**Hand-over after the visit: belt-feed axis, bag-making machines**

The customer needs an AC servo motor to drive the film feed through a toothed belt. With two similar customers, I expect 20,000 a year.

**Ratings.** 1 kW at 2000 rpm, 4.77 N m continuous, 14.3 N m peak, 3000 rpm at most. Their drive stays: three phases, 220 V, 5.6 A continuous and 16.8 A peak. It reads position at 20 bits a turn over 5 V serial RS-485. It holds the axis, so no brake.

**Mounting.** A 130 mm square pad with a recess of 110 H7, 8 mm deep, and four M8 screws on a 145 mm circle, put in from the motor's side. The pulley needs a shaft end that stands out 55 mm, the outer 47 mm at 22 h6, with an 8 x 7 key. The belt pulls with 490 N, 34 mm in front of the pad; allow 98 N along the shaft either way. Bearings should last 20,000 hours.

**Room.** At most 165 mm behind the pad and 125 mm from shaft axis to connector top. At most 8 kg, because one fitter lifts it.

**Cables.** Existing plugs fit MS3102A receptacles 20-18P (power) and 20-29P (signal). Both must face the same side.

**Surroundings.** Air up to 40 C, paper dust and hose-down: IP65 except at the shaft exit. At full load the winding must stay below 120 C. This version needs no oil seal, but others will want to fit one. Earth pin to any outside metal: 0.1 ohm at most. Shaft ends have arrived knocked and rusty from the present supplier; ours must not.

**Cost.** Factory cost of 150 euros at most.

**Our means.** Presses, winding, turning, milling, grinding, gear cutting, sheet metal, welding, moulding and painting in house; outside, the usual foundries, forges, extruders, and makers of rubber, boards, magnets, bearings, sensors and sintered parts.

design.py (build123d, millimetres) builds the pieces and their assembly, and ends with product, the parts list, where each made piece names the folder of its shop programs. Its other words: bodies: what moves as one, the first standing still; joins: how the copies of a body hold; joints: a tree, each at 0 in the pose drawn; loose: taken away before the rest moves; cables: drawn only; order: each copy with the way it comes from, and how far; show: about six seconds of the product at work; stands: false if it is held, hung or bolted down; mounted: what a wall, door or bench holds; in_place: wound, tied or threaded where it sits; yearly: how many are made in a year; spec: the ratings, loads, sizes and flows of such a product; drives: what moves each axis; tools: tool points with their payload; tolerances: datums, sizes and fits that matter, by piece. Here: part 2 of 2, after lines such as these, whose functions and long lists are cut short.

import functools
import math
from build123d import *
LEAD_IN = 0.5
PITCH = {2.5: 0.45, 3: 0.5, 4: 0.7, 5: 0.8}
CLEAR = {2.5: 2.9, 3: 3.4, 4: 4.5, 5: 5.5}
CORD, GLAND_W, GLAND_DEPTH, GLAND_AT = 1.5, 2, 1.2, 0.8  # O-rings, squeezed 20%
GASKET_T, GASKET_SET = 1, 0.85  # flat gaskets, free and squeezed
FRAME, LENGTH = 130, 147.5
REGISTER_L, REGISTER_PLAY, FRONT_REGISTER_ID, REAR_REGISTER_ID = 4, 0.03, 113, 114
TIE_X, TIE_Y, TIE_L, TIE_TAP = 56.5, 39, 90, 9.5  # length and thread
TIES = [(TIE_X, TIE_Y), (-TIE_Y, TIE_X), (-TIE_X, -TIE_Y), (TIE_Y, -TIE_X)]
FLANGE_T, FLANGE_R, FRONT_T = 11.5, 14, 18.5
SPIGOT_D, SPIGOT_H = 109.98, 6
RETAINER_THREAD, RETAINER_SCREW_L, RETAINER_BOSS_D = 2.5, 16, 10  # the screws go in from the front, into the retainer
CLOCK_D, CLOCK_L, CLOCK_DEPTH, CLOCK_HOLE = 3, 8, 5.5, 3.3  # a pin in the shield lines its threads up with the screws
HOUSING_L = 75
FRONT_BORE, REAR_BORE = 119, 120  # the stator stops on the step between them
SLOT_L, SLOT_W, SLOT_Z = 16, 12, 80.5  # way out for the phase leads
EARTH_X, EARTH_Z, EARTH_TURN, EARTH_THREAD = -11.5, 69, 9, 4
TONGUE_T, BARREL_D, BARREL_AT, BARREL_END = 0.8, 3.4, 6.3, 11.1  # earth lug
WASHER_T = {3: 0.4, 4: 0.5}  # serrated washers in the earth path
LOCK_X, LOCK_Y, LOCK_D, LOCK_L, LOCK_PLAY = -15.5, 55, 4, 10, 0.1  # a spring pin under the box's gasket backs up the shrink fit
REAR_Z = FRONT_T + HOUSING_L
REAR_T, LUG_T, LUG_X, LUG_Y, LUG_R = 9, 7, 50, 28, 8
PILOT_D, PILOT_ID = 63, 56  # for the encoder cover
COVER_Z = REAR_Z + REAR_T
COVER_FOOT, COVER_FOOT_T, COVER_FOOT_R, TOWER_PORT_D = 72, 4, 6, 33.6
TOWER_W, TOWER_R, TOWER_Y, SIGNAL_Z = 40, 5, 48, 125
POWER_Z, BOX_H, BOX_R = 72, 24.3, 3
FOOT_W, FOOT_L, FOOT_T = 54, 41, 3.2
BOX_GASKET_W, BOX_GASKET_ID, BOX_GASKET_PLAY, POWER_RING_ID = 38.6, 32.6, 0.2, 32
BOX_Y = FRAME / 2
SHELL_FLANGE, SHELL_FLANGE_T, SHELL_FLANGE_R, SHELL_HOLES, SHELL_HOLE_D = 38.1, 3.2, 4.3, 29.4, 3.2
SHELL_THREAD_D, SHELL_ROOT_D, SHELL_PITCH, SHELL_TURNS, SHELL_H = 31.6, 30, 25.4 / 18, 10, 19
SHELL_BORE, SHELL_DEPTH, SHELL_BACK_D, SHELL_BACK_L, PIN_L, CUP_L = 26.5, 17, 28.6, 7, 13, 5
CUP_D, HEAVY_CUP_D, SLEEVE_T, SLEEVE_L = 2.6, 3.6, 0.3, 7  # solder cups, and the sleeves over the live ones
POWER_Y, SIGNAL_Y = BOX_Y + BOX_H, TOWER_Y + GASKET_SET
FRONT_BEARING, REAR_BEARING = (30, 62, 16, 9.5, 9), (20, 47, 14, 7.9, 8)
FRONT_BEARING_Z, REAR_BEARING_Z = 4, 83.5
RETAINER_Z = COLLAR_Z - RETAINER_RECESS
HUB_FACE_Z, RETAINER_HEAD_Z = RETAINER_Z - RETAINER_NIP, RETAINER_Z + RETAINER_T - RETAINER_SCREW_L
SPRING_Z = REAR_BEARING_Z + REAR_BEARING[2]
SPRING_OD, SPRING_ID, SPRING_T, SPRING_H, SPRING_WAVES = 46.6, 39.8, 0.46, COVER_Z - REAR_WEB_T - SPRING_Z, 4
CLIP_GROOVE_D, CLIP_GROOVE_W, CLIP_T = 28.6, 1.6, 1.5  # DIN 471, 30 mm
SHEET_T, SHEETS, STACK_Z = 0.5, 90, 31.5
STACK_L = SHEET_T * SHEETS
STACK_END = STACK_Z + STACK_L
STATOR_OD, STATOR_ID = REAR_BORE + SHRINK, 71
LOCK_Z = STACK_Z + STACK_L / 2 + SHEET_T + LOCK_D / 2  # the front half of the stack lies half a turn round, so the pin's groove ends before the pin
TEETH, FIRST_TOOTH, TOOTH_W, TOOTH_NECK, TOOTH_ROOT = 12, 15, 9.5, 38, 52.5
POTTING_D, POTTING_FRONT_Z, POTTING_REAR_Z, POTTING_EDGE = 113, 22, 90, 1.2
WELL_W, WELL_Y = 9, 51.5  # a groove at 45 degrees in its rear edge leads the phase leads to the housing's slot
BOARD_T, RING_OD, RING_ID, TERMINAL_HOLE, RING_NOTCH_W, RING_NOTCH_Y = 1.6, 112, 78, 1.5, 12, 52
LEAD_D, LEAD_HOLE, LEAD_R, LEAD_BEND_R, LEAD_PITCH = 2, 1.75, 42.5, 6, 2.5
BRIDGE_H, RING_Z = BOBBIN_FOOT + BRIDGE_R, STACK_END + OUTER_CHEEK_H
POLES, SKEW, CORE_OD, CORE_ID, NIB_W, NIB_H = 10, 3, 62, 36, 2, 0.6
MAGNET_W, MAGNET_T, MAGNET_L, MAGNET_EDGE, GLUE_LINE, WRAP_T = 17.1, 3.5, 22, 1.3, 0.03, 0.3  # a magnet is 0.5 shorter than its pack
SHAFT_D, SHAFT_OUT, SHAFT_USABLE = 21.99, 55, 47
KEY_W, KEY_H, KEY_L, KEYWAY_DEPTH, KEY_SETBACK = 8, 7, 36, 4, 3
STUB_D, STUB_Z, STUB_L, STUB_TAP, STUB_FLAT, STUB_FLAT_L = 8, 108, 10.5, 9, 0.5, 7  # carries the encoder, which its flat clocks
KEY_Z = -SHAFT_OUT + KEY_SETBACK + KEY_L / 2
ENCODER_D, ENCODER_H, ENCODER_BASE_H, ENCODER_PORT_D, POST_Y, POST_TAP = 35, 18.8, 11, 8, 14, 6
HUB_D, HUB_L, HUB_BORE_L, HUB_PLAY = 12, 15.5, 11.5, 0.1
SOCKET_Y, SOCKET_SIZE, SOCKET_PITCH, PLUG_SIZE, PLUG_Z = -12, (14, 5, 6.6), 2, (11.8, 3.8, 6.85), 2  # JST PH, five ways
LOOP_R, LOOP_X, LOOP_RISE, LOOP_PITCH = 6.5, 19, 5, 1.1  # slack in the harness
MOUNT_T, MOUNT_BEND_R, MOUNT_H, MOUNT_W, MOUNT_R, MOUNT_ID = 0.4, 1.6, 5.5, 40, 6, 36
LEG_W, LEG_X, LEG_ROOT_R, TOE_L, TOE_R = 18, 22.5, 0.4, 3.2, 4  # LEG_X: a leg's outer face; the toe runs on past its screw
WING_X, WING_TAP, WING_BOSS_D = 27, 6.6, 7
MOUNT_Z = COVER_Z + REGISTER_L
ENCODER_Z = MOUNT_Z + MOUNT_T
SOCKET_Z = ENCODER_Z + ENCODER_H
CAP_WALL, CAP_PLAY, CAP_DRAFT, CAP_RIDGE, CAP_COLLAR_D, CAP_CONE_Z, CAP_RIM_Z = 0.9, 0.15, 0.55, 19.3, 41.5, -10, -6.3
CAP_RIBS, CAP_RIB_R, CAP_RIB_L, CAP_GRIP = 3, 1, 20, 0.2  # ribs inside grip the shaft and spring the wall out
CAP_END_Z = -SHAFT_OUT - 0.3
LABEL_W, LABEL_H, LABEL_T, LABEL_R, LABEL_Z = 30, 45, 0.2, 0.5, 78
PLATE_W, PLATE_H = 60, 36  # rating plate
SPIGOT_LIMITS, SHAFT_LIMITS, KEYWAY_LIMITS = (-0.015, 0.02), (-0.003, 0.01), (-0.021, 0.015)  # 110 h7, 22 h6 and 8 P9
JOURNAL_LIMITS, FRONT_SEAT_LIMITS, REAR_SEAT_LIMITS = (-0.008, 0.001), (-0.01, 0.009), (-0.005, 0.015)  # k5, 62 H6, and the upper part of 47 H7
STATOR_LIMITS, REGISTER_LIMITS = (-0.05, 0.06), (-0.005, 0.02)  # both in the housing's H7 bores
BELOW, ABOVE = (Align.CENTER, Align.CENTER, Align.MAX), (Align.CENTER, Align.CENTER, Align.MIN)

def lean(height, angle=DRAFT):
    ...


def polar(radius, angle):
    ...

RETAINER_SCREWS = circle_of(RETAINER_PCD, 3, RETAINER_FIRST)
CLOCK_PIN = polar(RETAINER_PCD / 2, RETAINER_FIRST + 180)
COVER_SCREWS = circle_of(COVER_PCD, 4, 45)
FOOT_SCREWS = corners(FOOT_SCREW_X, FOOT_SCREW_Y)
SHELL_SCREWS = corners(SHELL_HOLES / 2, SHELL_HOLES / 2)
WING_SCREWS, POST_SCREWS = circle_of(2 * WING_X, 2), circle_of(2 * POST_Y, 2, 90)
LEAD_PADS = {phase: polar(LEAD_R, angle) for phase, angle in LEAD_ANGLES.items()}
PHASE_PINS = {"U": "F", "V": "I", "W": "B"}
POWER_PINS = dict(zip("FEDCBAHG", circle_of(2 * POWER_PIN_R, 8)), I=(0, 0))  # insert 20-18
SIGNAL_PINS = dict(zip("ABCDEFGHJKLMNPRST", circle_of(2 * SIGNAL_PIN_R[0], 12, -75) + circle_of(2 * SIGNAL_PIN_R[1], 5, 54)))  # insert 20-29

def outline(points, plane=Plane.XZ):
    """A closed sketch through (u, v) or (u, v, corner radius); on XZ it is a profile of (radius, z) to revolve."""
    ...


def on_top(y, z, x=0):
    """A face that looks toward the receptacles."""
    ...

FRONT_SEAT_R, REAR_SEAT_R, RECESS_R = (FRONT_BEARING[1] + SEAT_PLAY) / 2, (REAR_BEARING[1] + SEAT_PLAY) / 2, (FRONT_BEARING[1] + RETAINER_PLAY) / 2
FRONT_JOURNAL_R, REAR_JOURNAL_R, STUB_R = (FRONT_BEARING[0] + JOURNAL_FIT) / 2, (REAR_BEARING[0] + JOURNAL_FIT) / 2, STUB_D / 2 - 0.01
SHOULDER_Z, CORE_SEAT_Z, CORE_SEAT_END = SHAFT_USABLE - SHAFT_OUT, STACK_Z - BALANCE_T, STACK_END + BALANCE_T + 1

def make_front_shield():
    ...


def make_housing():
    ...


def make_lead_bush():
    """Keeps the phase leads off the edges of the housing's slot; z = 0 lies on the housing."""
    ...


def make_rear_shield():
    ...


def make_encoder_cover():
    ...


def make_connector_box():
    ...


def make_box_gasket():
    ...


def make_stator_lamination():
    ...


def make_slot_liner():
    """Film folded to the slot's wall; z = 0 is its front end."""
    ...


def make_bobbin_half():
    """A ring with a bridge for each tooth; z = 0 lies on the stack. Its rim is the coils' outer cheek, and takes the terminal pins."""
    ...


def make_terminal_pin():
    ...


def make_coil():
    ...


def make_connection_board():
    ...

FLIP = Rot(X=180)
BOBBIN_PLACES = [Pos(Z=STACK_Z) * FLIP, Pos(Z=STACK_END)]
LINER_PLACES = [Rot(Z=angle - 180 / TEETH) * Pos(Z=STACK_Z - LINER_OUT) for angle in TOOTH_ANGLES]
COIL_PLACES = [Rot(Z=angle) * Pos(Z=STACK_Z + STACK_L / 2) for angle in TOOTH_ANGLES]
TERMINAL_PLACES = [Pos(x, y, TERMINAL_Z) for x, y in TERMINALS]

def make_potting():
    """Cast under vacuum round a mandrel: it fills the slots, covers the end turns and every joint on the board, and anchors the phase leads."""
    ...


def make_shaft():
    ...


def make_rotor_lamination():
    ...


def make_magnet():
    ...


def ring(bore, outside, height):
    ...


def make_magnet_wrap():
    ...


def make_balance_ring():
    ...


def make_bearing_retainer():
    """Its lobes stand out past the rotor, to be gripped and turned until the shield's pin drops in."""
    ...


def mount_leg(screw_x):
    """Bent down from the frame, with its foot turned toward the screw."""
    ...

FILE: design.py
def mount_frame():
    """The flat frame, with the roots of its legs."""
    root = LEG_X - MOUNT_BEND_R - MOUNT_T
    with BuildSketch() as frame:
        RectangleRounded(MOUNT_W, MOUNT_W, MOUNT_R)
        Rectangle(2 * root, LEG_W)
        Rectangle(LEG_W, 2 * root)
        fillet(frame.vertices().filter_by(lambda v: abs(abs(v.X) + abs(v.Y) - (MOUNT_W + LEG_W) / 2) < 0.01), LEG_ROOT_R)
        Circle(MOUNT_ID / 2, mode=Mode.SUBTRACT)
    return frame.sketch


def make_encoder_mount():
    """Two legs stand on the rear shield and two hold the encoder. Each pair gives across its own plane, so the encoder follows the shaft but cannot turn."""
    with BuildPart() as mount:
        with BuildSketch(Plane.XY.offset(MOUNT_H - MOUNT_T)):
            add(mount_frame())
        extrude(amount=MOUNT_T)
        for screw_x, first, places, size in ((WING_X, 0, WING_SCREWS, 3), (POST_Y, 90, POST_SCREWS, 2.5)):
            with PolarLocations(0, 2, first):
                add(mount_leg(screw_x))
            with Locations(places):
                Hole(CLEAR[size] / 2)
    return mount.part


def make_encoder_body():
    """Base, dust cap and keyed socket; the bearings, lamp, disc and circuit inside are not drawn."""
    r, bore, roof = ENCODER_D / 2, HUB_D / 2 + HUB_PLAY, STUB_Z - ENCODER_Z + HUB_L + HUB_PLAY
    with BuildPart() as body:
        revolve(outline([(bore, 0), (r - LEAD_IN, 0), (r, LEAD_IN), (r, ENCODER_BASE_H), (r - 0.3, ENCODER_BASE_H), (r - 0.3, ENCODER_H, 0.6),
                         (ENCODER_PORT_D / 2, ENCODER_H), (ENCODER_PORT_D / 2, roof), (bore, roof)]), Axis.Z)
        with Locations(POST_SCREWS):
            Hole(2.5 / 2, POST_TAP)
        with Locations((0, SOCKET_Y, ENCODER_H)):
            Box(*SOCKET_SIZE, align=ABOVE)
        with Locations((0, SOCKET_Y, ENCODER_H + PLUG_Z)):
            Box(*PLUG_SIZE, align=ABOVE, mode=Mode.SUBTRACT)
            Box(4, SOCKET_SIZE[1], PLUG_SIZE[2], align=(Align.CENTER, Align.MAX, Align.MIN), mode=Mode.SUBTRACT)  # keyway
    return body.part


def make_encoder_shaft():
    """Hollow, with a flat in its bore; one screw draws it onto the shoulder of the motor's shaft."""
    with BuildPart() as hub:
        revolve(outline([(HUB_D / 2, 0), (HUB_D / 2, HUB_L), (CLEAR[3] / 2, HUB_L), (CLEAR[3] / 2, HUB_BORE_L), (STUB_D / 2, HUB_BORE_L),
                         (STUB_D / 2, 0.3), (STUB_D / 2 + 0.3, 0)]), Axis.Z)
        with Locations((0, STUB_D / 2 - STUB_FLAT + 0.03, HUB_BORE_L)):
            Box(STUB_D / 2, 2 * STUB_FLAT, STUB_FLAT_L, align=(Align.CENTER, Align.MIN, Align.MAX))
    return hub.part


def make_encoder_plug():
    with BuildPart() as plug:
        Box(*PLUG_SIZE, align=ABOVE)
        Box(3.8, SOCKET_SIZE[1] / 2, PLUG_SIZE[2], align=(Align.CENTER, Align.MAX, Align.MIN))  # key
    return plug.part


def cap_shape(wall, end):
    """The cap's outside with its wall, or its inside without."""
    tip, bore = CAP_END_Z - wall, SHAFT_D / 2 + CAP_PLAY + wall
    cone_z, rim_z = CAP_CONE_Z + CAP_WALL - wall, CAP_RIM_Z - wall
    with BuildPart() as shape:
        collar = [(CAP_COLLAR_D / 2 - CAP_WALL + wall, rim_z)] + [(CAP_COLLAR_D / 2, end)] * bool(wall)
        revolve(outline([(0, tip), (bore, tip, 0.2 + wall), (bore + lean(cone_z - tip, CAP_DRAFT), cone_z), *collar, (0, end)]), Axis.Z)
        with BuildSketch(Plane.XY.offset(tip)):
            Rectangle(KEY_W + 2 * (CAP_PLAY + wall), CAP_RIDGE - CAP_WALL + wall, align=(Align.CENTER, Align.MIN))
        extrude(amount=rim_z - tip, taper=-CAP_DRAFT)
    return shape.part


def make_shipping_cap():
    with BuildPart() as cap:
        add(cap_shape(CAP_WALL, CAP_RIM_Z))
        add(cap_shape(0, CAP_RIM_Z), mode=Mode.SUBTRACT)
        with BuildSketch(Plane.XY.offset(CAP_END_Z)), PolarLocations(SHAFT_D / 2 - CAP_GRIP + CAP_RIB_R, CAP_RIBS, -90):
            Circle(CAP_RIB_R)
            Rectangle(CAP_RIB_R, 2 * CAP_RIB_R, align=(Align.MIN, Align.CENTER), mode=Mode.SUBTRACT)
        extrude(amount=CAP_RIB_L, taper=CAP_DRAFT)
    return cap.part


def film(width, height):
    with BuildPart() as label:
        with BuildSketch():
            RectangleRounded(width, height, LABEL_R)
        extrude(amount=LABEL_T)
    return label.part


def make_efficiency_label():
    return film(LABEL_W, LABEL_H)


def make_rating_plate():
    return film(PLATE_W, PLATE_H)


def shell_flange(thickness):
    with BuildPart() as flange:
        with BuildSketch():
            RectangleRounded(SHELL_FLANGE, SHELL_FLANGE, SHELL_FLANGE_R)
            with Locations(SHELL_SCREWS):
                Circle(SHELL_HOLE_D / 2, mode=Mode.SUBTRACT)
        extrude(amount=thickness)
    return flange.part


def receptacle(pins, heavy=()):
    """MS3102A20 box receptacle: size 16 pins, size 12 where named, each with a solder cup behind."""
    top = SHELL_FLANGE_T + SHELL_H
    thread = [(d / 2, top - SHELL_PITCH * (k + part)) for k in range(SHELL_TURNS) for d, part in ((SHELL_ROOT_D, 0), (SHELL_THREAD_D, 0.4), (SHELL_THREAD_D, 0.6))]
    with BuildPart() as shell:
        add(shell_flange(SHELL_FLANGE_T))
        # Shell and insulating insert as one solid, and the coupling thread as rings
        revolve(outline([(0, top - SHELL_DEPTH), (SHELL_BORE / 2, top - SHELL_DEPTH), (SHELL_BORE / 2, top), *thread, (SHELL_ROOT_D / 2, top - SHELL_PITCH * SHELL_TURNS),
                         (SHELL_ROOT_D / 2, 0), (SHELL_BACK_D / 2, 0), (SHELL_BACK_D / 2, -SHELL_BACK_L), (0, -SHELL_BACK_L)]), Axis.Z)
        with Locations((0, SHELL_BORE / 2, top - SHELL_DEPTH)):
            Box(2.4, 2.4, SHELL_DEPTH - 2, align=ABOVE)  # polarising key
        for name, (x, y) in pins.items():
            with Locations((x, y, -SHELL_BACK_L - CUP_L)):
                Cylinder(1.2 if name in heavy else 0.8, CUP_L + SHELL_BACK_L + top - SHELL_DEPTH + PIN_L, align=ABOVE)
                Cylinder((HEAVY_CUP_D if name in heavy else CUP_D) / 2, CUP_L, align=ABOVE)
    return shell.part


def make_power_receptacle():
    return receptacle(POWER_PINS, heavy=PHASE_PINS.values())


def make_encoder_receptacle():
    return receptacle(SIGNAL_PINS)


def make_receptacle_gasket():
    with BuildPart() as gasket:
        add(shell_flange(GASKET_T))
        Hole(SHELL_BACK_D / 2 + 0.2)
    return gasket.part


def make_earth_lug():
    with BuildPart() as lug:
        with BuildSketch():
            Circle(3.3)
            Rectangle(BARREL_AT + 2, BARREL_D - 0.2, align=(Align.MAX, Align.CENTER))
            Circle(EARTH_THREAD / 2 + 0.15, mode=Mode.SUBTRACT)
        extrude(amount=TONGUE_T)
        with BuildSketch(Plane.YZ.offset(-BARREL_AT)), Locations((0, BARREL_D / 2)):
            Circle(BARREL_D / 2)
        extrude(amount=BARREL_AT - BARREL_END)
    return lug.part


def make_cup_sleeve():
    return ring(HEAVY_CUP_D, HEAVY_CUP_D + 2 * SLEEVE_T, SLEEVE_L)


def serrated_washer(size):
    """Its teeth are pressed flat."""
    with BuildPart() as washer:
        add(ring(size + 0.3, 2 * size, WASHER_T[size]))
        with PolarLocations(size, 3 * size):
            Box(0.45 * size, 0.3, WASHER_T[size], align=ABOVE, mode=Mode.SUBTRACT)
    return washer.part


def spring_pin(diameter, length):
    with BuildPart() as pin:
        add(ring(0.6 * diameter, diameter, length))
        chamfer(pin.edges().filter_by(GeomType.CIRCLE).group_by(SortBy.RADIUS)[-1], 0.12 * diameter)
        Box(0.2, diameter, length, align=(Align.CENTER, Align.MIN, Align.MIN), mode=Mode.SUBTRACT)
    return pin.part


def make_key():
    with BuildPart() as key:
        with BuildSketch():
            SlotOverall(KEY_L, KEY_W, rotation=90)
        extrude(amount=KEY_H)
        chamfer(key.faces().filter_by(Plane.XY).edges(), 0.3)
    return key.part


def make_circlip():
    with BuildPart() as clip:
        with BuildSketch():
            with Locations((0, -0.8)):
                Circle(CLIP_GROOVE_D / 2 + 2.7)
            with Locations((0, CLIP_GROOVE_D / 2 + 2)):
                RectangleRounded(12, 6, 2)
                Rectangle(2, 10, mode=Mode.SUBTRACT)
                with GridLocations(7, 0, 2, 1):
                    Circle(1, mode=Mode.SUBTRACT)
            Circle(CLIP_GROOVE_D / 2, mode=Mode.SUBTRACT)
        extrude(amount=CLIP_T)
    return clip.part


def make_wave_spring():
    rise, steps = (SPRING_H - SPRING_T) / 2, 12 * SPRING_WAVES
    edges = [Edge.make_spline([(*polar(d / 2, 360 * k / steps), rise * (1 - math.cos(2 * math.pi * SPRING_WAVES * k / steps))) for k in range(steps)], periodic=True)
             for d in (SPRING_ID, SPRING_OD)]
    with BuildPart() as spring:
        add(Solid.extrude(Face.make_surface_from_curves(*edges), (0, 0, SPRING_T)))
    return spring.part


def raceway(bore, outside):
    """Radii of the inner ring's shoulder and of the outer ring's seal lip."""
    shoulder = bore / 2 + 0.16 * (outside - bore)
    return shoulder, shoulder + 0.3


def inner_ring(bore, outside, width, ball, balls):
    shoulder = raceway(bore, outside)[0]
    with BuildPart() as part:
        add(ring(bore, 2 * shoulder, width))
        with Locations((0, 0, width / 2)):
            Torus(shoulder + 0.38 * ball, ball / 2 + 0.05, mode=Mode.SUBTRACT)
    return part.part


def outer_ring(bore, outside, width, ball, balls):
    """With its seals, cage and grease as one solid, and the balls that run in the inner ring's groove."""
    shoulder, lip = raceway(bore, outside)
    with BuildPart() as part:
        add(ring(2 * lip, outside, width))
        chamfer(part.edges().filter_by(GeomType.CIRCLE).group_by(SortBy.RADIUS)[-1], 0.3)
        with Locations((0, 0, width / 2)), PolarLocations(shoulder + 0.38 * ball, balls, 180 / balls):
            Sphere(ball / 2)
    return part.part


def o_ring(bore):
    with BuildPart() as part:
        Torus((bore + CORD) / 2, CORD / 2)
    return part.part


def screw(standard, size, length):
    """ISO 4762 cap or ISO 7045 pan head screw."""
    head, high = {"ISO4762": {2.5: (4.5, 2.5), 3: (5.5, 3), 4: (7, 4), 5: (8.5, 5)}, "ISO7045": {2.5: (5, 2.1), 3: (5.6, 2.4), 4: (8, 3.1)}}[standard][size]
    crown, tip = 0.1 * size if standard == "ISO4762" else 0.6 * high, 0.12 * size
    with BuildPart() as part:
        revolve(outline([(0, -length), (size / 2 - tip, -length), (size / 2, tip - length), (size / 2, 0), (head / 2, 0), (head / 2, high, crown), (0, high)]), Axis.Z)
        with BuildSketch(Plane.XY.offset(high)):
            if standard == "ISO7045":
                Rectangle(size, 0.22 * size)
                Rectangle(0.22 * size, size)
            else:
                RegularPolygon({2.5: 2, 3: 2.5, 4: 3, 5: 4}[size] / 2, 6, major_radius=False)
        extrude(amount=-0.55 * high, mode=Mode.SUBTRACT)
    return part.part


MOTOR = Plane((0, 0, FRAME / 2), x_dir=(-1, 0, 0), z_dir=(0, 1, 0)).location
BOX, POWER, SIGNAL = (MOTOR * on_top(y, z).location for y, z in ((BOX_Y, POWER_Z), (POWER_Y, POWER_Z), (SIGNAL_Y, SIGNAL_Z)))
SQUEEZED = Pos(Z=(GASKET_SET - GASKET_T) / 2)
EARTH = MOTOR * on_top(FRAME / 2, EARTH_Z, EARTH_X).location * Rot(Z=180 + EARTH_TURN)
GLAND = GLAND_AT + GLAND_W / 2


def at(z, x=0, y=0, turn=0):
    """A place in the motor's frame."""
    return MOTOR * Rot(Z=turn) * Pos(x, y, z)


def side(way, z):
    """A place on the flat band of either side."""
    return MOTOR * Plane((way * FRAME / 2, 0, z), x_dir=(0, 0, -way), z_dir=(way, 0, 0)).location


if __name__ == "__main__":
    stator_sheet, rotor_sheet, magnet, balance_ring = make_stator_lamination(), make_rotor_lamination(), make_magnet(), make_balance_ring()
    shell_screw, bonding_washer = screw("ISO7045", 3, 10), serrated_washer(3)
    assembly = Compound(children=[
        at(0) * make_front_shield(),  # Front shield-1
        at(FRONT_T) * make_housing(),  # Housing-1
        at(REAR_Z) * make_rear_shield(),  # Rear shield-1
        at(COVER_Z) * make_encoder_cover(),  # Encoder cover-1
        BOX * make_connector_box(),  # Connector box-1
        *[at(STACK_Z + k * SHEET_T, turn=180 * (k < SHEETS / 2)) * stator_sheet for k in range(SHEETS)],  # Stator lamination
        *[MOTOR * place * make_slot_liner() for place in LINER_PLACES],  # Slot liner
        *[MOTOR * place * make_bobbin_half() for place in BOBBIN_PLACES],  # Bobbin half
        *[MOTOR * place * make_terminal_pin() for place in TERMINAL_PLACES],  # Terminal pin
        *[MOTOR * place * make_coil() for place in COIL_PLACES],  # Coil
        at(RING_Z) * make_connection_board(),  # Connection board-1
        at(0) * make_potting(),  # Potting-1
        at(0) * make_shaft(),  # Shaft-1
        *[at(STACK_Z + k * SHEET_T) * rotor_sheet for k in range(SHEETS // 2)],  # Rotor lamination
        *[at(STACK_Z + (k + 1) * SHEET_T, turn=SKEW) * FLIP * rotor_sheet for k in range(SHEETS // 2, SHEETS)],  # Rotor lamination
        *[at(STACK_Z + (row + 0.5) * STACK_L / 2 - MAGNET_L / 2, turn=SKEW * row + 360 / POLES * k) * magnet for row in (0, 1) for k in range(POLES)],  # Magnet
        at(STACK_Z) * make_magnet_wrap(),  # Magnet wrap-1
        *[at(z, turn=SKEW / 2) * balance_ring for z in (CORE_SEAT_Z, STACK_END)],  # Balance ring
        MOTOR * on_top(SHAFT_D / 2 - KEYWAY_DEPTH, KEY_Z).location * make_key(),  # Key-1
        at(FRONT_BEARING_Z) * inner_ring(*FRONT_BEARING),  # Front bearing inner ring-1
        at(FRONT_BEARING_Z) * outer_ring(*FRONT_BEARING),  # Front bearing outer ring-1
        at(FRONT_BEARING_Z - CLIP_T) * make_circlip(),  # Circlip-1
        at(RETAINER_Z) * make_bearing_retainer(),  # Bearing retainer-1
        at(HUB_FACE_Z - CLOCK_DEPTH, *CLOCK_PIN) * spring_pin(CLOCK_D, CLOCK_L),  # Retainer pin-1
        *[at(RETAINER_HEAD_Z, x, y) * FLIP * screw("ISO4762", RETAINER_THREAD, RETAINER_SCREW_L) for x, y in RETAINER_SCREWS],  # Retainer screw
        at(REAR_BEARING_Z) * inner_ring(*REAR_BEARING),  # Rear bearing inner ring-1
        at(REAR_BEARING_Z) * outer_ring(*REAR_BEARING),  # Rear bearing outer ring-1
        at(SPRING_Z) * make_wave_spring(),  # Wave spring-1
        at(FRONT_T + GLAND) * o_ring(FRONT_BORE - 2 * CORD),  # Front O-ring-1
        at(REAR_Z - GLAND) * o_ring(REAR_BORE - 2 * CORD),  # Rear O-ring-1
        at(COVER_Z + GLAND) * o_ring(PILOT_D - 2 * CORD),  # Cover O-ring-1
        *[at(REAR_Z + LUG_T, x, y) * screw("ISO4762", 5, TIE_L) for x, y in TIES],  # Tie screw
        EARTH * make_earth_lug(),  # Earth lug-1
        EARTH * Pos(Z=TONGUE_T) * serrated_washer(EARTH_THREAD),  # Earth washer-1
        EARTH * Pos(Z=TONGUE_T + WASHER_T[EARTH_THREAD]) * screw("ISO7045", EARTH_THREAD, 6),  # Earth screw-1
        MOTOR * on_top(LOCK_Y, LOCK_Z, LOCK_X).location * spring_pin(LOCK_D, LOCK_L),  # Stator pin-1
        MOTOR * on_top(FRAME / 2, SLOT_Z).location * make_lead_bush(),  # Lead bush-1
        BOX * SQUEEZED * make_box_gasket(),  # Box gasket-1
        *[BOX * Pos(x, y, FOOT_T) * bonding_washer for x, y in FOOT_SCREWS],  # Bonding washer
        *[BOX * Pos(x, y, FOOT_T + WASHER_T[3]) * screw("ISO4762", 3, 8) for x, y in FOOT_SCREWS],  # Box screw
        POWER * Pos(Z=-GLAND_DEPTH / 2) * o_ring(POWER_RING_ID),  # Receptacle O-ring-1
        POWER * make_power_receptacle(),  # Power receptacle-1
        *[POWER * Pos(*POWER_PINS[pin], -SHELL_BACK_L - SLEEVE_L) * make_cup_sleeve() for pin in PHASE_PINS.values()],  # Cup sleeve
        *[POWER * Pos(x, y, SHELL_FLANGE_T) * bonding_washer for x, y in SHELL_SCREWS],  # Bonding washer
        *[POWER * Pos(x, y, SHELL_FLANGE_T + WASHER_T[3]) * shell_screw for x, y in SHELL_SCREWS],  # Receptacle screw
        SIGNAL * Pos(Z=-GASKET_SET) * SQUEEZED * make_receptacle_gasket(),  # Receptacle gasket-1
        SIGNAL * make_encoder_receptacle(),  # Encoder receptacle-1
        *[SIGNAL * Pos(x, y, SHELL_FLANGE_T) * shell_screw for x, y in SHELL_SCREWS],  # Receptacle screw
        at(MOUNT_Z) * make_encoder_mount(),  # Encoder mount-1
        *[at(ENCODER_Z, x, y) * screw("ISO7045", 3, 6) for x, y in WING_SCREWS],  # Wing screw
        *[at(MOUNT_Z, x, y) * FLIP * screw("ISO7045", 2.5, 5) for x, y in POST_SCREWS],  # Mount screw
        at(ENCODER_Z) * make_encoder_body(),  # Encoder body-1
        at(STUB_Z) * make_encoder_shaft(),  # Encoder shaft-1
        at(STUB_Z + HUB_L) * screw("ISO4762", 3, 12),  # Hub screw-1
        at(SOCKET_Z + PLUG_Z, 0, SOCKET_Y) * make_encoder_plug(),  # Encoder plug-1
        *[at(COVER_Z + COVER_FOOT_T, x, y) * screw("ISO4762", 4, 10) for x, y in COVER_SCREWS],  # Cover screw
        at(0) * make_shipping_cap(),  # Shipping cap-1
        side(1, LABEL_Z) * make_efficiency_label(),  # Efficiency label-1
        side(-1, FRONT_T + HOUSING_L / 2) * make_rating_plate(),  # Rating plate-1
    ])


def copies(name, count, first=1):
    return [f"{name}-{k}" for k in range(first, first + count)]


def spot(place):
    return [round(v, 2) + 0 for v in place.position]


def wire(diameter, colour, *points):
    """A lead through (place, heading in the motor's frame)."""
    return {"d": diameter, "finish": f"{colour} plastic", "through": [["stator", spot(place), [-x, z, y]] for place, (x, y, z) in points]}


def cup(shell, pin):
    return shell * Pos(*pin, -SHELL_BACK_L - CUP_L)


def phase_lead(phase):
    """From the board's rear face, in an arch over the potting, down its groove and through the bush."""
    (x, y), top = LEAD_PADS[phase], RING_Z + BOARD_T
    way, crest = round(x / LEAD_R * 2), top + LEAD_BEND_R
    lane, down = way * LEAD_PITCH, (0, 1, -1)
    arch = [(at(crest, x - way * LEAD_BEND_R, y + 1), (-way, 0.2, 0)), (at(crest, lane + way * 0.6, LEAD_R + LEAD_BEND_R - 1), (-way * 0.4, 1, 0))] if way else [(at(crest, 0, y + LEAD_BEND_R), UP)]
    return [(at(top, x, y), BACK), *arch, (at(POTTING_REAR_Z + 1, lane, WELL_Y + 1.3), down), (at(SLOT_Z + 2.5, lane, REAR_BORE / 2 + 0.5), down),
            (cup(POWER, POWER_PINS[PHASE_PINS[phase]]), UP)]


def service_loop(way):
    """One wire's path from the plug, with 40 mm of slack so that the cover comes off far enough to unplug it."""
    off, y, z = LOOP_PITCH * way, SOCKET_Y + LOOP_RISE, PLUG_TOP + LOOP_RISE
    out, back = y + LOOP_R - off, y + 3 * LOOP_R + off
    return [(at(PLUG_TOP, SOCKET_PITCH * way, SOCKET_Y), BACK), (at(z, (SOCKET_PITCH * way + off) / 2, y), UP), (at(z, LOOP_R + 2, out), OUT), (at(z, LOOP_X, out), OUT),
            (at(z, LOOP_X + LOOP_R + off, y + 2 * LOOP_R), UP), (at(z, LOOP_X, back), IN), (at(z, LOOP_R, back), IN), (at(z, off, y + 4 * LOOP_R), UP)]


def one_by_one(names, way, travel):
    return [{"put": [name], "from": way, "travel": travel} for name in names]


def made(folder, material, finish, **more):
    return {"folder": folder, "material": material, "finish": finish, **more}


def bought(name, material, finish, grams, **more):
    return {"bought": name, "material": material, "finish": finish, "grams": grams, **more}


def fit(radius, z, limits):
    """A round face about the piece's z axis, and the limits of its diameter."""
    return {"at": [round(radius, 3), 0, round(z, 3)], "size": list(limits)}


def register_fits(diameter, z, way):
    """The lands on both sides of a register's O-ring."""
    return [fit((diameter - REGISTER_PLAY) / 2, z + way * along, REGISTER_LIMITS) for along in (GLAND_AT / 2, REGISTER_L - GLAND_AT)]


REAR, FRONT, TOP = [0, 1, 0], [0, -1, 0], [0, 0, 1]
UP, BACK, OUT, IN = (0, 1, 0), (0, 0, 1), (1, 0, 0), (-1, 0, 0)
BLACK = "#262628 paint"
STATOR_SHEETS, ROTOR_SHEETS = copies("Stator lamination", SHEETS), copies("Rotor lamination", SHEETS)
PACKS = {"front pack": ROTOR_SHEETS[:SHEETS // 2], "rear pack": ROTOR_SHEETS[SHEETS // 2:]}
BOBBINS, LINERS, COILS, PINS, MAGNETS = (copies(*kind) for kind in (("Bobbin half", 2), ("Slot liner", TEETH), ("Coil", TEETH), ("Terminal pin", 2 * TEETH), ("Magnet", 2 * POLES)))
PLUG_TOP = SOCKET_Z + PLUG_Z + PLUG_SIZE[2]
ENCODER = "hollow-shaft optical servo encoder, 35 mm, 8 mm bore, 20-bit incremental, serial RS-485, settable zero, 6000 rpm, 105 C, 5 V 0.1 A"
HARNESS = {"S": "red", "A": "blue", "L": "grey", "B": "violet", "R": "black"}  # in the order of the plug's ways
FRONT_MIDDLE, REAR_MIDDLE = FRONT_BEARING_Z + FRONT_BEARING[2] / 2, REAR_BEARING_Z + REAR_BEARING[2] / 2

product = {
    "name": "AC servo motor, 1 kW, 130 mm flange",
    "yearly": 20000,
    "pieces": {
        "Front shield": made("front_shield", "aluminium A356", "aluminium", inside=BLACK),  # painted black, with only the turned faces bright
        "Housing": made("housing", "aluminium 6063-T6", BLACK),
        "Rear shield": made("rear_shield", "aluminium A380", BLACK),
        "Encoder cover": made("encoder_cover", "aluminium A380", BLACK),
        "Connector box": made("connector_box", "aluminium A380", BLACK),
        "Stator lamination": made("stator_lamination", "electrical steel M400-50A", "steel"),
        "Rotor lamination": made("rotor_lamination", "electrical steel M400-50A", "steel"),
        "Bobbin half": made("bobbin_half", "PBT-GF30 V0", "#e6dfc8 plastic"),
        "Slot liner": made("slot_liner", "PET", "#f1eee4 plastic", flexible=True),  # faced with polyester fleece for class F (DMD)
        "Lead bush": made("lead_bush", "PBT-GF30 V0", "#e6dfc8 plastic"),
        "Connection board": made("connection_board", "FR4", "green"),
        "Shaft": made("shaft", "steel C45", "steel"),
        "Balance ring": made("balance_ring", "brass C260", "brass"),
        "Bearing retainer": made("bearing_retainer", "steel DC01", "zinc steel"),
        "Encoder mount": made("encoder_mount", "stainless spring steel 301", "stainless steel", flexible=True),
        "Box gasket": made("box_gasket", "rubber NBR", "black rubber"),  # 50 Shore A
        "Shipping cap": made("shipping_cap", "LDPE", "#14aede plastic", flexible=True),
        "Efficiency label": made("efficiency_label", "PET", "#dcecf6 plastic"),
        "Rating plate": made("rating_plate", "PET", "#d0d2d4 plastic"),
        "Coil": bought("enamelled copper winding wire 1 mm, class F, 46 turns, 5.6 A", "copper", "copper", 44),
        "Terminal pin": bought("tinned brass terminal pin 1.2 x 9", "brass", "tin", 0.1),
        "Potting": bought("mineral-filled epoxy potting resin, class F", "epoxy", "#e4e0d6 plastic", 197),
        "Magnet": bought("sintered NdFeB arc magnet N38SH, 17.1 x 3.5 x 22, nickel plated", "neodymium", "nickel", 7.9),
        "Magnet wrap": bought("glass fibre banding tape with epoxy, 0.3 mm", "glass fibre", "#d9cf9e plastic", 5),
        "Key": bought("parallel key DIN 6885 A 8 x 7 x 36", "steel", "steel", 15),
        "Front bearing inner ring": bought("deep groove ball bearing 6206-2RS, 30 x 62 x 16", "steel", "steel", 60),

        "Front bearing outer ring": bought("deep groove ball bearing 6206-2RS, 30 x 62 x 16", "steel", "steel", 140),
        "Rear bearing inner ring": {"bought": "BEARING 6204"},  # the sealed type, 2RS
        "Rear bearing outer ring": {"bought": "BEARING 6204"},
        "Circlip": bought("circlip DIN 471 30 x 1.5", "spring steel", "blackened steel", 3.3, flexible=True),
        "Wave spring": bought("wave spring washer for a 47 mm bearing, four waves, free height 3.8, 115 N at 2", "spring steel", "blackened steel", 1.7, flexible=True),
        "Front O-ring": {"bought": "ORING 116x1.5", "material": "rubber NBR"},
        "Rear O-ring": {"bought": "ORING 117x1.5", "material": "rubber NBR"},
        "Cover O-ring": {"bought": "ORING 60x1.5", "material": "rubber NBR"},
        "Receptacle O-ring": {"bought": f"ORING {POWER_RING_ID}x1.5", "material": "rubber NBR"},
        "Cup sleeve": bought("heat-shrink sleeve 4.8/2.4, 600 V 125 C", "polyolefin", "black plastic", 0.05, flexible=True),
        "Power receptacle": bought("receptacle MS3102A20-18P, 9 pins, 500 V 23 A", "aluminium", BLACK, 48),
        "Encoder receptacle": bought("receptacle MS3102A20-29P, 17 pins", "aluminium", BLACK, 50),
        "Receptacle gasket": bought("flange gasket for MS3102 shell size 20, 1 mm", "rubber NBR", "black rubber", 1),
        "Earth lug": bought("crimp ring terminal 1.25-M4", "copper", "tin", 0.6),
        "Earth washer": bought("serrated lock washer DIN 6798 A 4.3", "spring steel", "zinc steel", 0.1),
        "Bonding washer": bought("serrated lock washer DIN 6798 A 3.2", "spring steel", "zinc steel", 0.05),
        "Stator pin": bought("spring pin ISO 8752 4 x 10", "spring steel", "blackened steel", 0.6),
        "Retainer pin": bought("spring pin ISO 8752 3 x 8", "spring steel", "blackened steel", 0.3),
        "Encoder body": bought(ENCODER, "aluminium", "aluminium", 38, threads=[
            {"male": False, "d": 2.5, "pitch": PITCH[2.5], "from": [0, y, 0], "to": [0, y, POST_TAP]} for y in (POST_Y, -POST_Y)]),
        "Encoder shaft": bought(ENCODER, "stainless steel", "stainless steel", 12),
        "Encoder plug": bought("plug JST PHR-5, 5 ways", "PA6", "white plastic", 0.4),  # PA66
        # The screws on serrated washers go in dry. All others have a patch of thread locker, which also seals the retainer's holes
        "Tie screw": {"bought": f"ISO4762 M5x{TIE_L}", "finish": "blackened steel"},
        "Retainer screw": {"bought": f"ISO4762 M{RETAINER_THREAD}x{RETAINER_SCREW_L}", "finish": "blackened steel"},
        "Cover screw": {"bought": "ISO4762 M4x10", "finish": "blackened steel"},
        "Box screw": {"bought": "ISO4762 M3x8", "finish": "blackened steel"},  # black zinc-nickel, which conducts, as on the receptacles' screws
        "Receptacle screw": {"bought": "ISO7045 M3x10", "finish": "blackened steel"},
        "Earth screw": {"bought": f"ISO7045 M{EARTH_THREAD}x6"},
        "Wing screw": {"bought": "ISO7045 M3x6"},
        "Mount screw": {"bought": "ISO7045 M2.5x5"},
        "Hub screw": {"bought": "ISO4762 M3x12"},  # tightened against a key in the shaft's keyway
    },
    "bodies": {
        "stator": ["Front shield-1"],
        "rotor": ["Shaft-1", *ROTOR_SHEETS, *MAGNETS, "Magnet wrap-1", *copies("Balance ring", 2), "Key-1", "Circlip-1", "Front bearing inner ring-1",
                  "Rear bearing inner ring-1", "Encoder shaft-1", "Hub screw-1"],
        "cap": ["Shipping cap-1"],
    },
    "joins": [
        *[[a, b, "weld"] for a, b in zip(STATOR_SHEETS, STATOR_SHEETS[1:])],  # laser seams along the six notches
        *[[sheet, "Housing-1", "press"] for sheet in STATOR_SHEETS],  # shrink fit
        ["Stator pin-1", "Housing-1", "press"],
        ["Retainer pin-1", "Front shield-1", "press"],
        ["Lead bush-1", "Housing-1", "glue"],
        *[["Potting-1", part, "glue"] for part in (STATOR_SHEETS[0], STATOR_SHEETS[-1], *BOBBINS, *LINERS, "Connection board-1")],
        *[[coil, bobbin, "linked"] for coil in COILS for bobbin in BOBBINS],
        *[[pin, BOBBINS[1], "press"] for pin in PINS],
        *[[pin, other, "solder"] for k, pin in enumerate(PINS) for other in (COILS[k // 2], "Connection board-1")],
        *[[sleeve, "Power receptacle-1", "press"] for sleeve in copies("Cup sleeve", 3)],  # shrunk on
        *[[a, b, "glue"] for pack in PACKS.values() for a, b in zip(pack, pack[1:])],  # two packs, bonded on the stacking rods with a drop of adhesive a sheet
        *[[part, "Shaft-1", "press"] for part in (*ROTOR_SHEETS, *copies("Balance ring", 2))],  # on a straight knurl
        *[[part, "Shaft-1", "press"] for part in ("Key-1", "Front bearing inner ring-1", "Rear bearing inner ring-1")],
        *[[magnet, ROTOR_SHEETS[SHEETS // 4 + SHEETS // 2 * (k // POLES)], "glue"] for k, magnet in enumerate(MAGNETS)],  # each to its whole pack
        *[["Magnet wrap-1", magnet, "glue"] for magnet in MAGNETS],
        ["Circlip-1", "Shaft-1", "snap"],
        ["Encoder plug-1", "Encoder body-1", "press"],  # held by its contacts and two small detents
        ["Efficiency label-1", "Housing-1", "glue"],
        ["Rating plate-1", "Housing-1", "glue"],
    ],
    "joints": [
        {"name": "shaft", "type": "hinge", "on": "stator", "moves": "rotor", "at": spot(at(FRONT_BEARING_Z + FRONT_BEARING[2] / 2)), "axis": FRONT},
        {"name": "cap", "type": "slide", "on": "rotor", "moves": "cap", "at": spot(at(KEY_Z)), "axis": FRONT, "range": [0, 60], "loose": True},  # pulled off before use
    ],
    "drives": [{"joint": "shaft", "by": ["Coil-1", "Magnet-1"], "rated": 4.77, "peak": 14.3, "speed": 18000, "brake": False}],  # by all coils and magnets
    "tools": [{"on": "Shaft-1", "at": spot(at(KEY_Z)), "payload_kg": 50}],
    # Power: three phases, up to 220 V, 5.6 A rated and 16.8 A peak, from the external drive, which also holds the fuses, the overload trip and the
    #   stop circuit. Pins F, I and B of the power receptacle feed U (red), V (white) and W (black), 1 mm2 in PTFE, to the connection board; pin E earths
    #   the housing by the green and yellow lead. Shields, cover, box and the receptacle's shell bear on it metal to metal, on faces that are left bare,
    #   and the serrated washers under the screws of box and receptacle bite through their paint.
    # Signal: 5 V, 0.1 A from the drive on pins S and R of the encoder receptacle, RS-485 data on A and B and the shield on L, by five wires to the
    #   encoder's plug. The encoder counts and interpolates by itself. There is no brake, fan or other sensor.
    # The four power leads are cut 30 mm longer than drawn, to solder the receptacle above its box, and are twisted down into the box
    "cables": [
        *[wire(LEAD_D, colour, *phase_lead(phase)) for phase, colour in zip("UVW", ("red", "white", "black"))],
        wire(LEAD_D, "#9acd32", (EARTH * Pos(-BARREL_END, 0, BARREL_D / 2), (1, 0, -round(lean(1, EARTH_TURN), 2))),
             (cup(POWER, POWER_PINS["E"]) * Pos(Z=-4.2), UP), (cup(POWER, POWER_PINS["E"]), UP)),
        *[wire(1, colour, *service_loop(2 - k), (cup(SIGNAL, SIGNAL_PINS[pin]), UP)) for k, (pin, colour) in enumerate(HARNESS.items())],
    ],
    "order": [
        {"group": "pinned bobbin", "steps": [{"put": BOBBINS[1:]}, {"put": PINS, "from": REAR, "travel": 10}]},
        {"group": "wound stator", "steps": [
            {"put": STATOR_SHEETS[:1]},
            *one_by_one(STATOR_SHEETS[1:], REAR, 5),
            {"put": LINERS, "from": REAR, "travel": 55},
            {"put": BOBBINS[:1], "from": FRONT, "travel": 10},
            {"put": ["@pinned bobbin"], "from": REAR, "travel": 10},
            {"put": COILS, "in_place": "wound"},
            {"put": ["Connection board-1"], "from": REAR, "travel": 10},  # with its three phase leads, soldered in on the bench
            {"put": ["Potting-1"], "in_place": "poured"}]},
        {"group": "housed stator", "steps": [
            {"put": ["Housing-1"]},
            {"put": ["@wound stator"], "from": REAR, "travel": 80},  # into the heated housing, clocked by a blade of the fixture in the pin's groove
            {"put": ["Stator pin-1"], "from": TOP, "travel": 15},  # once cold, down to the groove's floor
            {"put": ["Lead bush-1"], "from": TOP, "travel": 10}]},  # then the leads are pushed straight through it from the open rear end
        *[{"group": name, "steps": [{"put": pack[:1]}, *one_by_one(pack[1:], REAR, 5)]} for name, pack in PACKS.items()],
        {"group": "rotor", "steps": [
            {"put": ["Shaft-1"]},
            *one_by_one(["Balance ring-1", "@front pack", "@rear pack", "Balance ring-2"], REAR, 95),
            *[{"put": [magnet], "from": [-x, 0, y], "travel": 15} for k, magnet in enumerate(MAGNETS) for x, y in [polar(1, SKEW * (k // POLES) + 360 / POLES * k)]],
            {"put": ["Magnet wrap-1"], "in_place": "wound"},
            {"put": ["Bearing retainer-1"], "from": FRONT, "travel": 85},
            {"put": ["Front bearing inner ring-1", "Front bearing outer ring-1"], "from": FRONT, "travel": 80},
            {"put": ["Circlip-1"], "from": FRONT, "travel": 65},
            {"put": ["Rear bearing inner ring-1", "Rear bearing outer ring-1"], "from": REAR, "travel": 40}]},
        {"group": "rear end", "steps": [
            {"put": ["Rear shield-1"]},
            {"put": ["Rear O-ring-1"], "from": FRONT, "travel": 15},
            {"put": ["Cover O-ring-1"], "from": REAR, "travel": 10},
            {"put": ["Wave spring-1"], "from": FRONT, "travel": 20}]},
        {"group": "encoder", "steps": [
            {"put": ["Encoder body-1", "Encoder shaft-1"]},
            {"put": ["Encoder mount-1"], "from": FRONT, "travel": 15},
            {"put": copies("Mount screw", 2), "from": FRONT, "travel": 10}]},
        {"group": "wired receptacle", "steps": [
            {"put": ["Power receptacle-1"]},
            {"put": copies("Cup sleeve", 3), "from": [0, 0, -1], "travel": 10}]},
        {"group": "wired cover", "steps": [
            {"put": ["Encoder cover-1"]},
            *one_by_one(["Receptacle gasket-1", "Encoder receptacle-1"], TOP, 20),
            {"put": copies("Receptacle screw", 4, 5), "from": TOP, "travel": 35}]},
        {"put": ["Front shield-1"]},
        {"put": ["Front O-ring-1"], "from": REAR, "travel": 10},
        {"put": ["Retainer pin-1"], "from": REAR, "travel": 10},
        {"put": ["@rotor"], "from": REAR, "travel": 85},  # lowered shaft first, with the retainer lying on the bearing
        {"put": copies("Retainer screw", 3), "from": FRONT, "travel": 30},
        {"put": ["@housed stator"], "from": REAR, "travel": 105},
        {"put": ["@rear end"], "from": REAR, "travel": 40},
        {"put": copies("Tie screw", 4), "from": REAR, "travel": 110},
        *one_by_one(["Earth lug-1", "Earth washer-1", "Earth screw-1"], TOP, 15),
        *one_by_one(["Box gasket-1", "Connector box-1"], TOP, 10),
        {"put": copies("Bonding washer", 4), "from": TOP, "travel": 35},  # captive on their screws, here and at the receptacle
        {"put": copies("Box screw", 4), "from": TOP, "travel": 35},
        *one_by_one(["Receptacle O-ring-1", "@wired receptacle"], TOP, 20),
        {"put": copies("Bonding washer", 4, 5), "from": TOP, "travel": 35},
        {"put": copies("Receptacle screw", 4), "from": TOP, "travel": 35},
        {"put": ["@encoder"], "from": REAR, "travel": 20},
        {"put": ["Hub screw-1"], "from": REAR, "travel": 25},
        {"put": copies("Wing screw", 2), "from": REAR, "travel": 35},
        {"put": ["Encoder plug-1"], "from": REAR, "travel": 10},  # then direct current from U to V locks the rotor, and the encoder stores that angle as its zero
        {"put": ["@wired cover"], "from": REAR, "travel": 40},
        {"put": copies("Cover screw", 4), "from": REAR, "travel": 55},
        {"put": ["Key-1"], "from": TOP, "travel": 10},
        {"put": ["Shipping cap-1"], "from": FRONT, "travel": 55},
        {"put": ["Efficiency label-1"], "from": [-1, 0, 0], "travel": 10},
        {"put": ["Rating plate-1"], "from": [1, 0, 0], "travel": 10},
    ],
    "show": [
        {"move": {"cap": 60}, "seconds": 1},
        {"move": {"shaft": 90}, "seconds": 0.6},
        {"move": {"shaft": 180}, "seconds": 0.6},
        {"move": {"shaft": -180}, "seconds": 1},
        {"move": {"shaft": 1440}, "seconds": 2.8, "steady": True},
    ],
    "tolerances": {
        "Front shield": {"features": [fit(SPIGOT_D / 2, -SPIGOT_H / 2, SPIGOT_LIMITS), fit(FRONT_SEAT_R, FRONT_MIDDLE, FRONT_SEAT_LIMITS), *register_fits(FRONT_BORE, FRONT_T, 1)]},
        "Rear shield": {"features": [fit(REAR_SEAT_R, 0, REAR_SEAT_LIMITS), *register_fits(REAR_BORE, 0, -1)]},
        "Stator lamination": {"features": [fit(STATOR_OD / 2, SHEET_T / 2, STATOR_LIMITS)]},
        "Shaft": {"features": [fit(SHAFT_D / 2, KEY_Z, SHAFT_LIMITS), fit(FRONT_JOURNAL_R, FRONT_MIDDLE, JOURNAL_LIMITS), fit(REAR_JOURNAL_R, REAR_MIDDLE, JOURNAL_LIMITS),
                               {"at": [0, round((SHAFT_D - KEYWAY_DEPTH) / 2, 3), KEY_Z + KEY_L / 2], "size": list(KEYWAY_LIMITS)}]},
    },
    "stands": False,
    "mounted": ["Front shield-1"],
    "spec": {
        "size": [FRAME, 204, 176.5], "grams": 7000, "volts": 220, "watts": 1000,
        "mates": [["Front shield-1", "PCD 145"]],
        "loads": [{"on": "Shaft-1", "newtons": 490, "way": [0, 0, -1], "at": spot(at(KEY_Z))},
                  {"on": "Shaft-1", "newtons": 98, "way": REAR, "at": spot(at(-SHAFT_OUT))},
                  {"joint": "shaft", "newton_metres": 14.3}],
    },
}
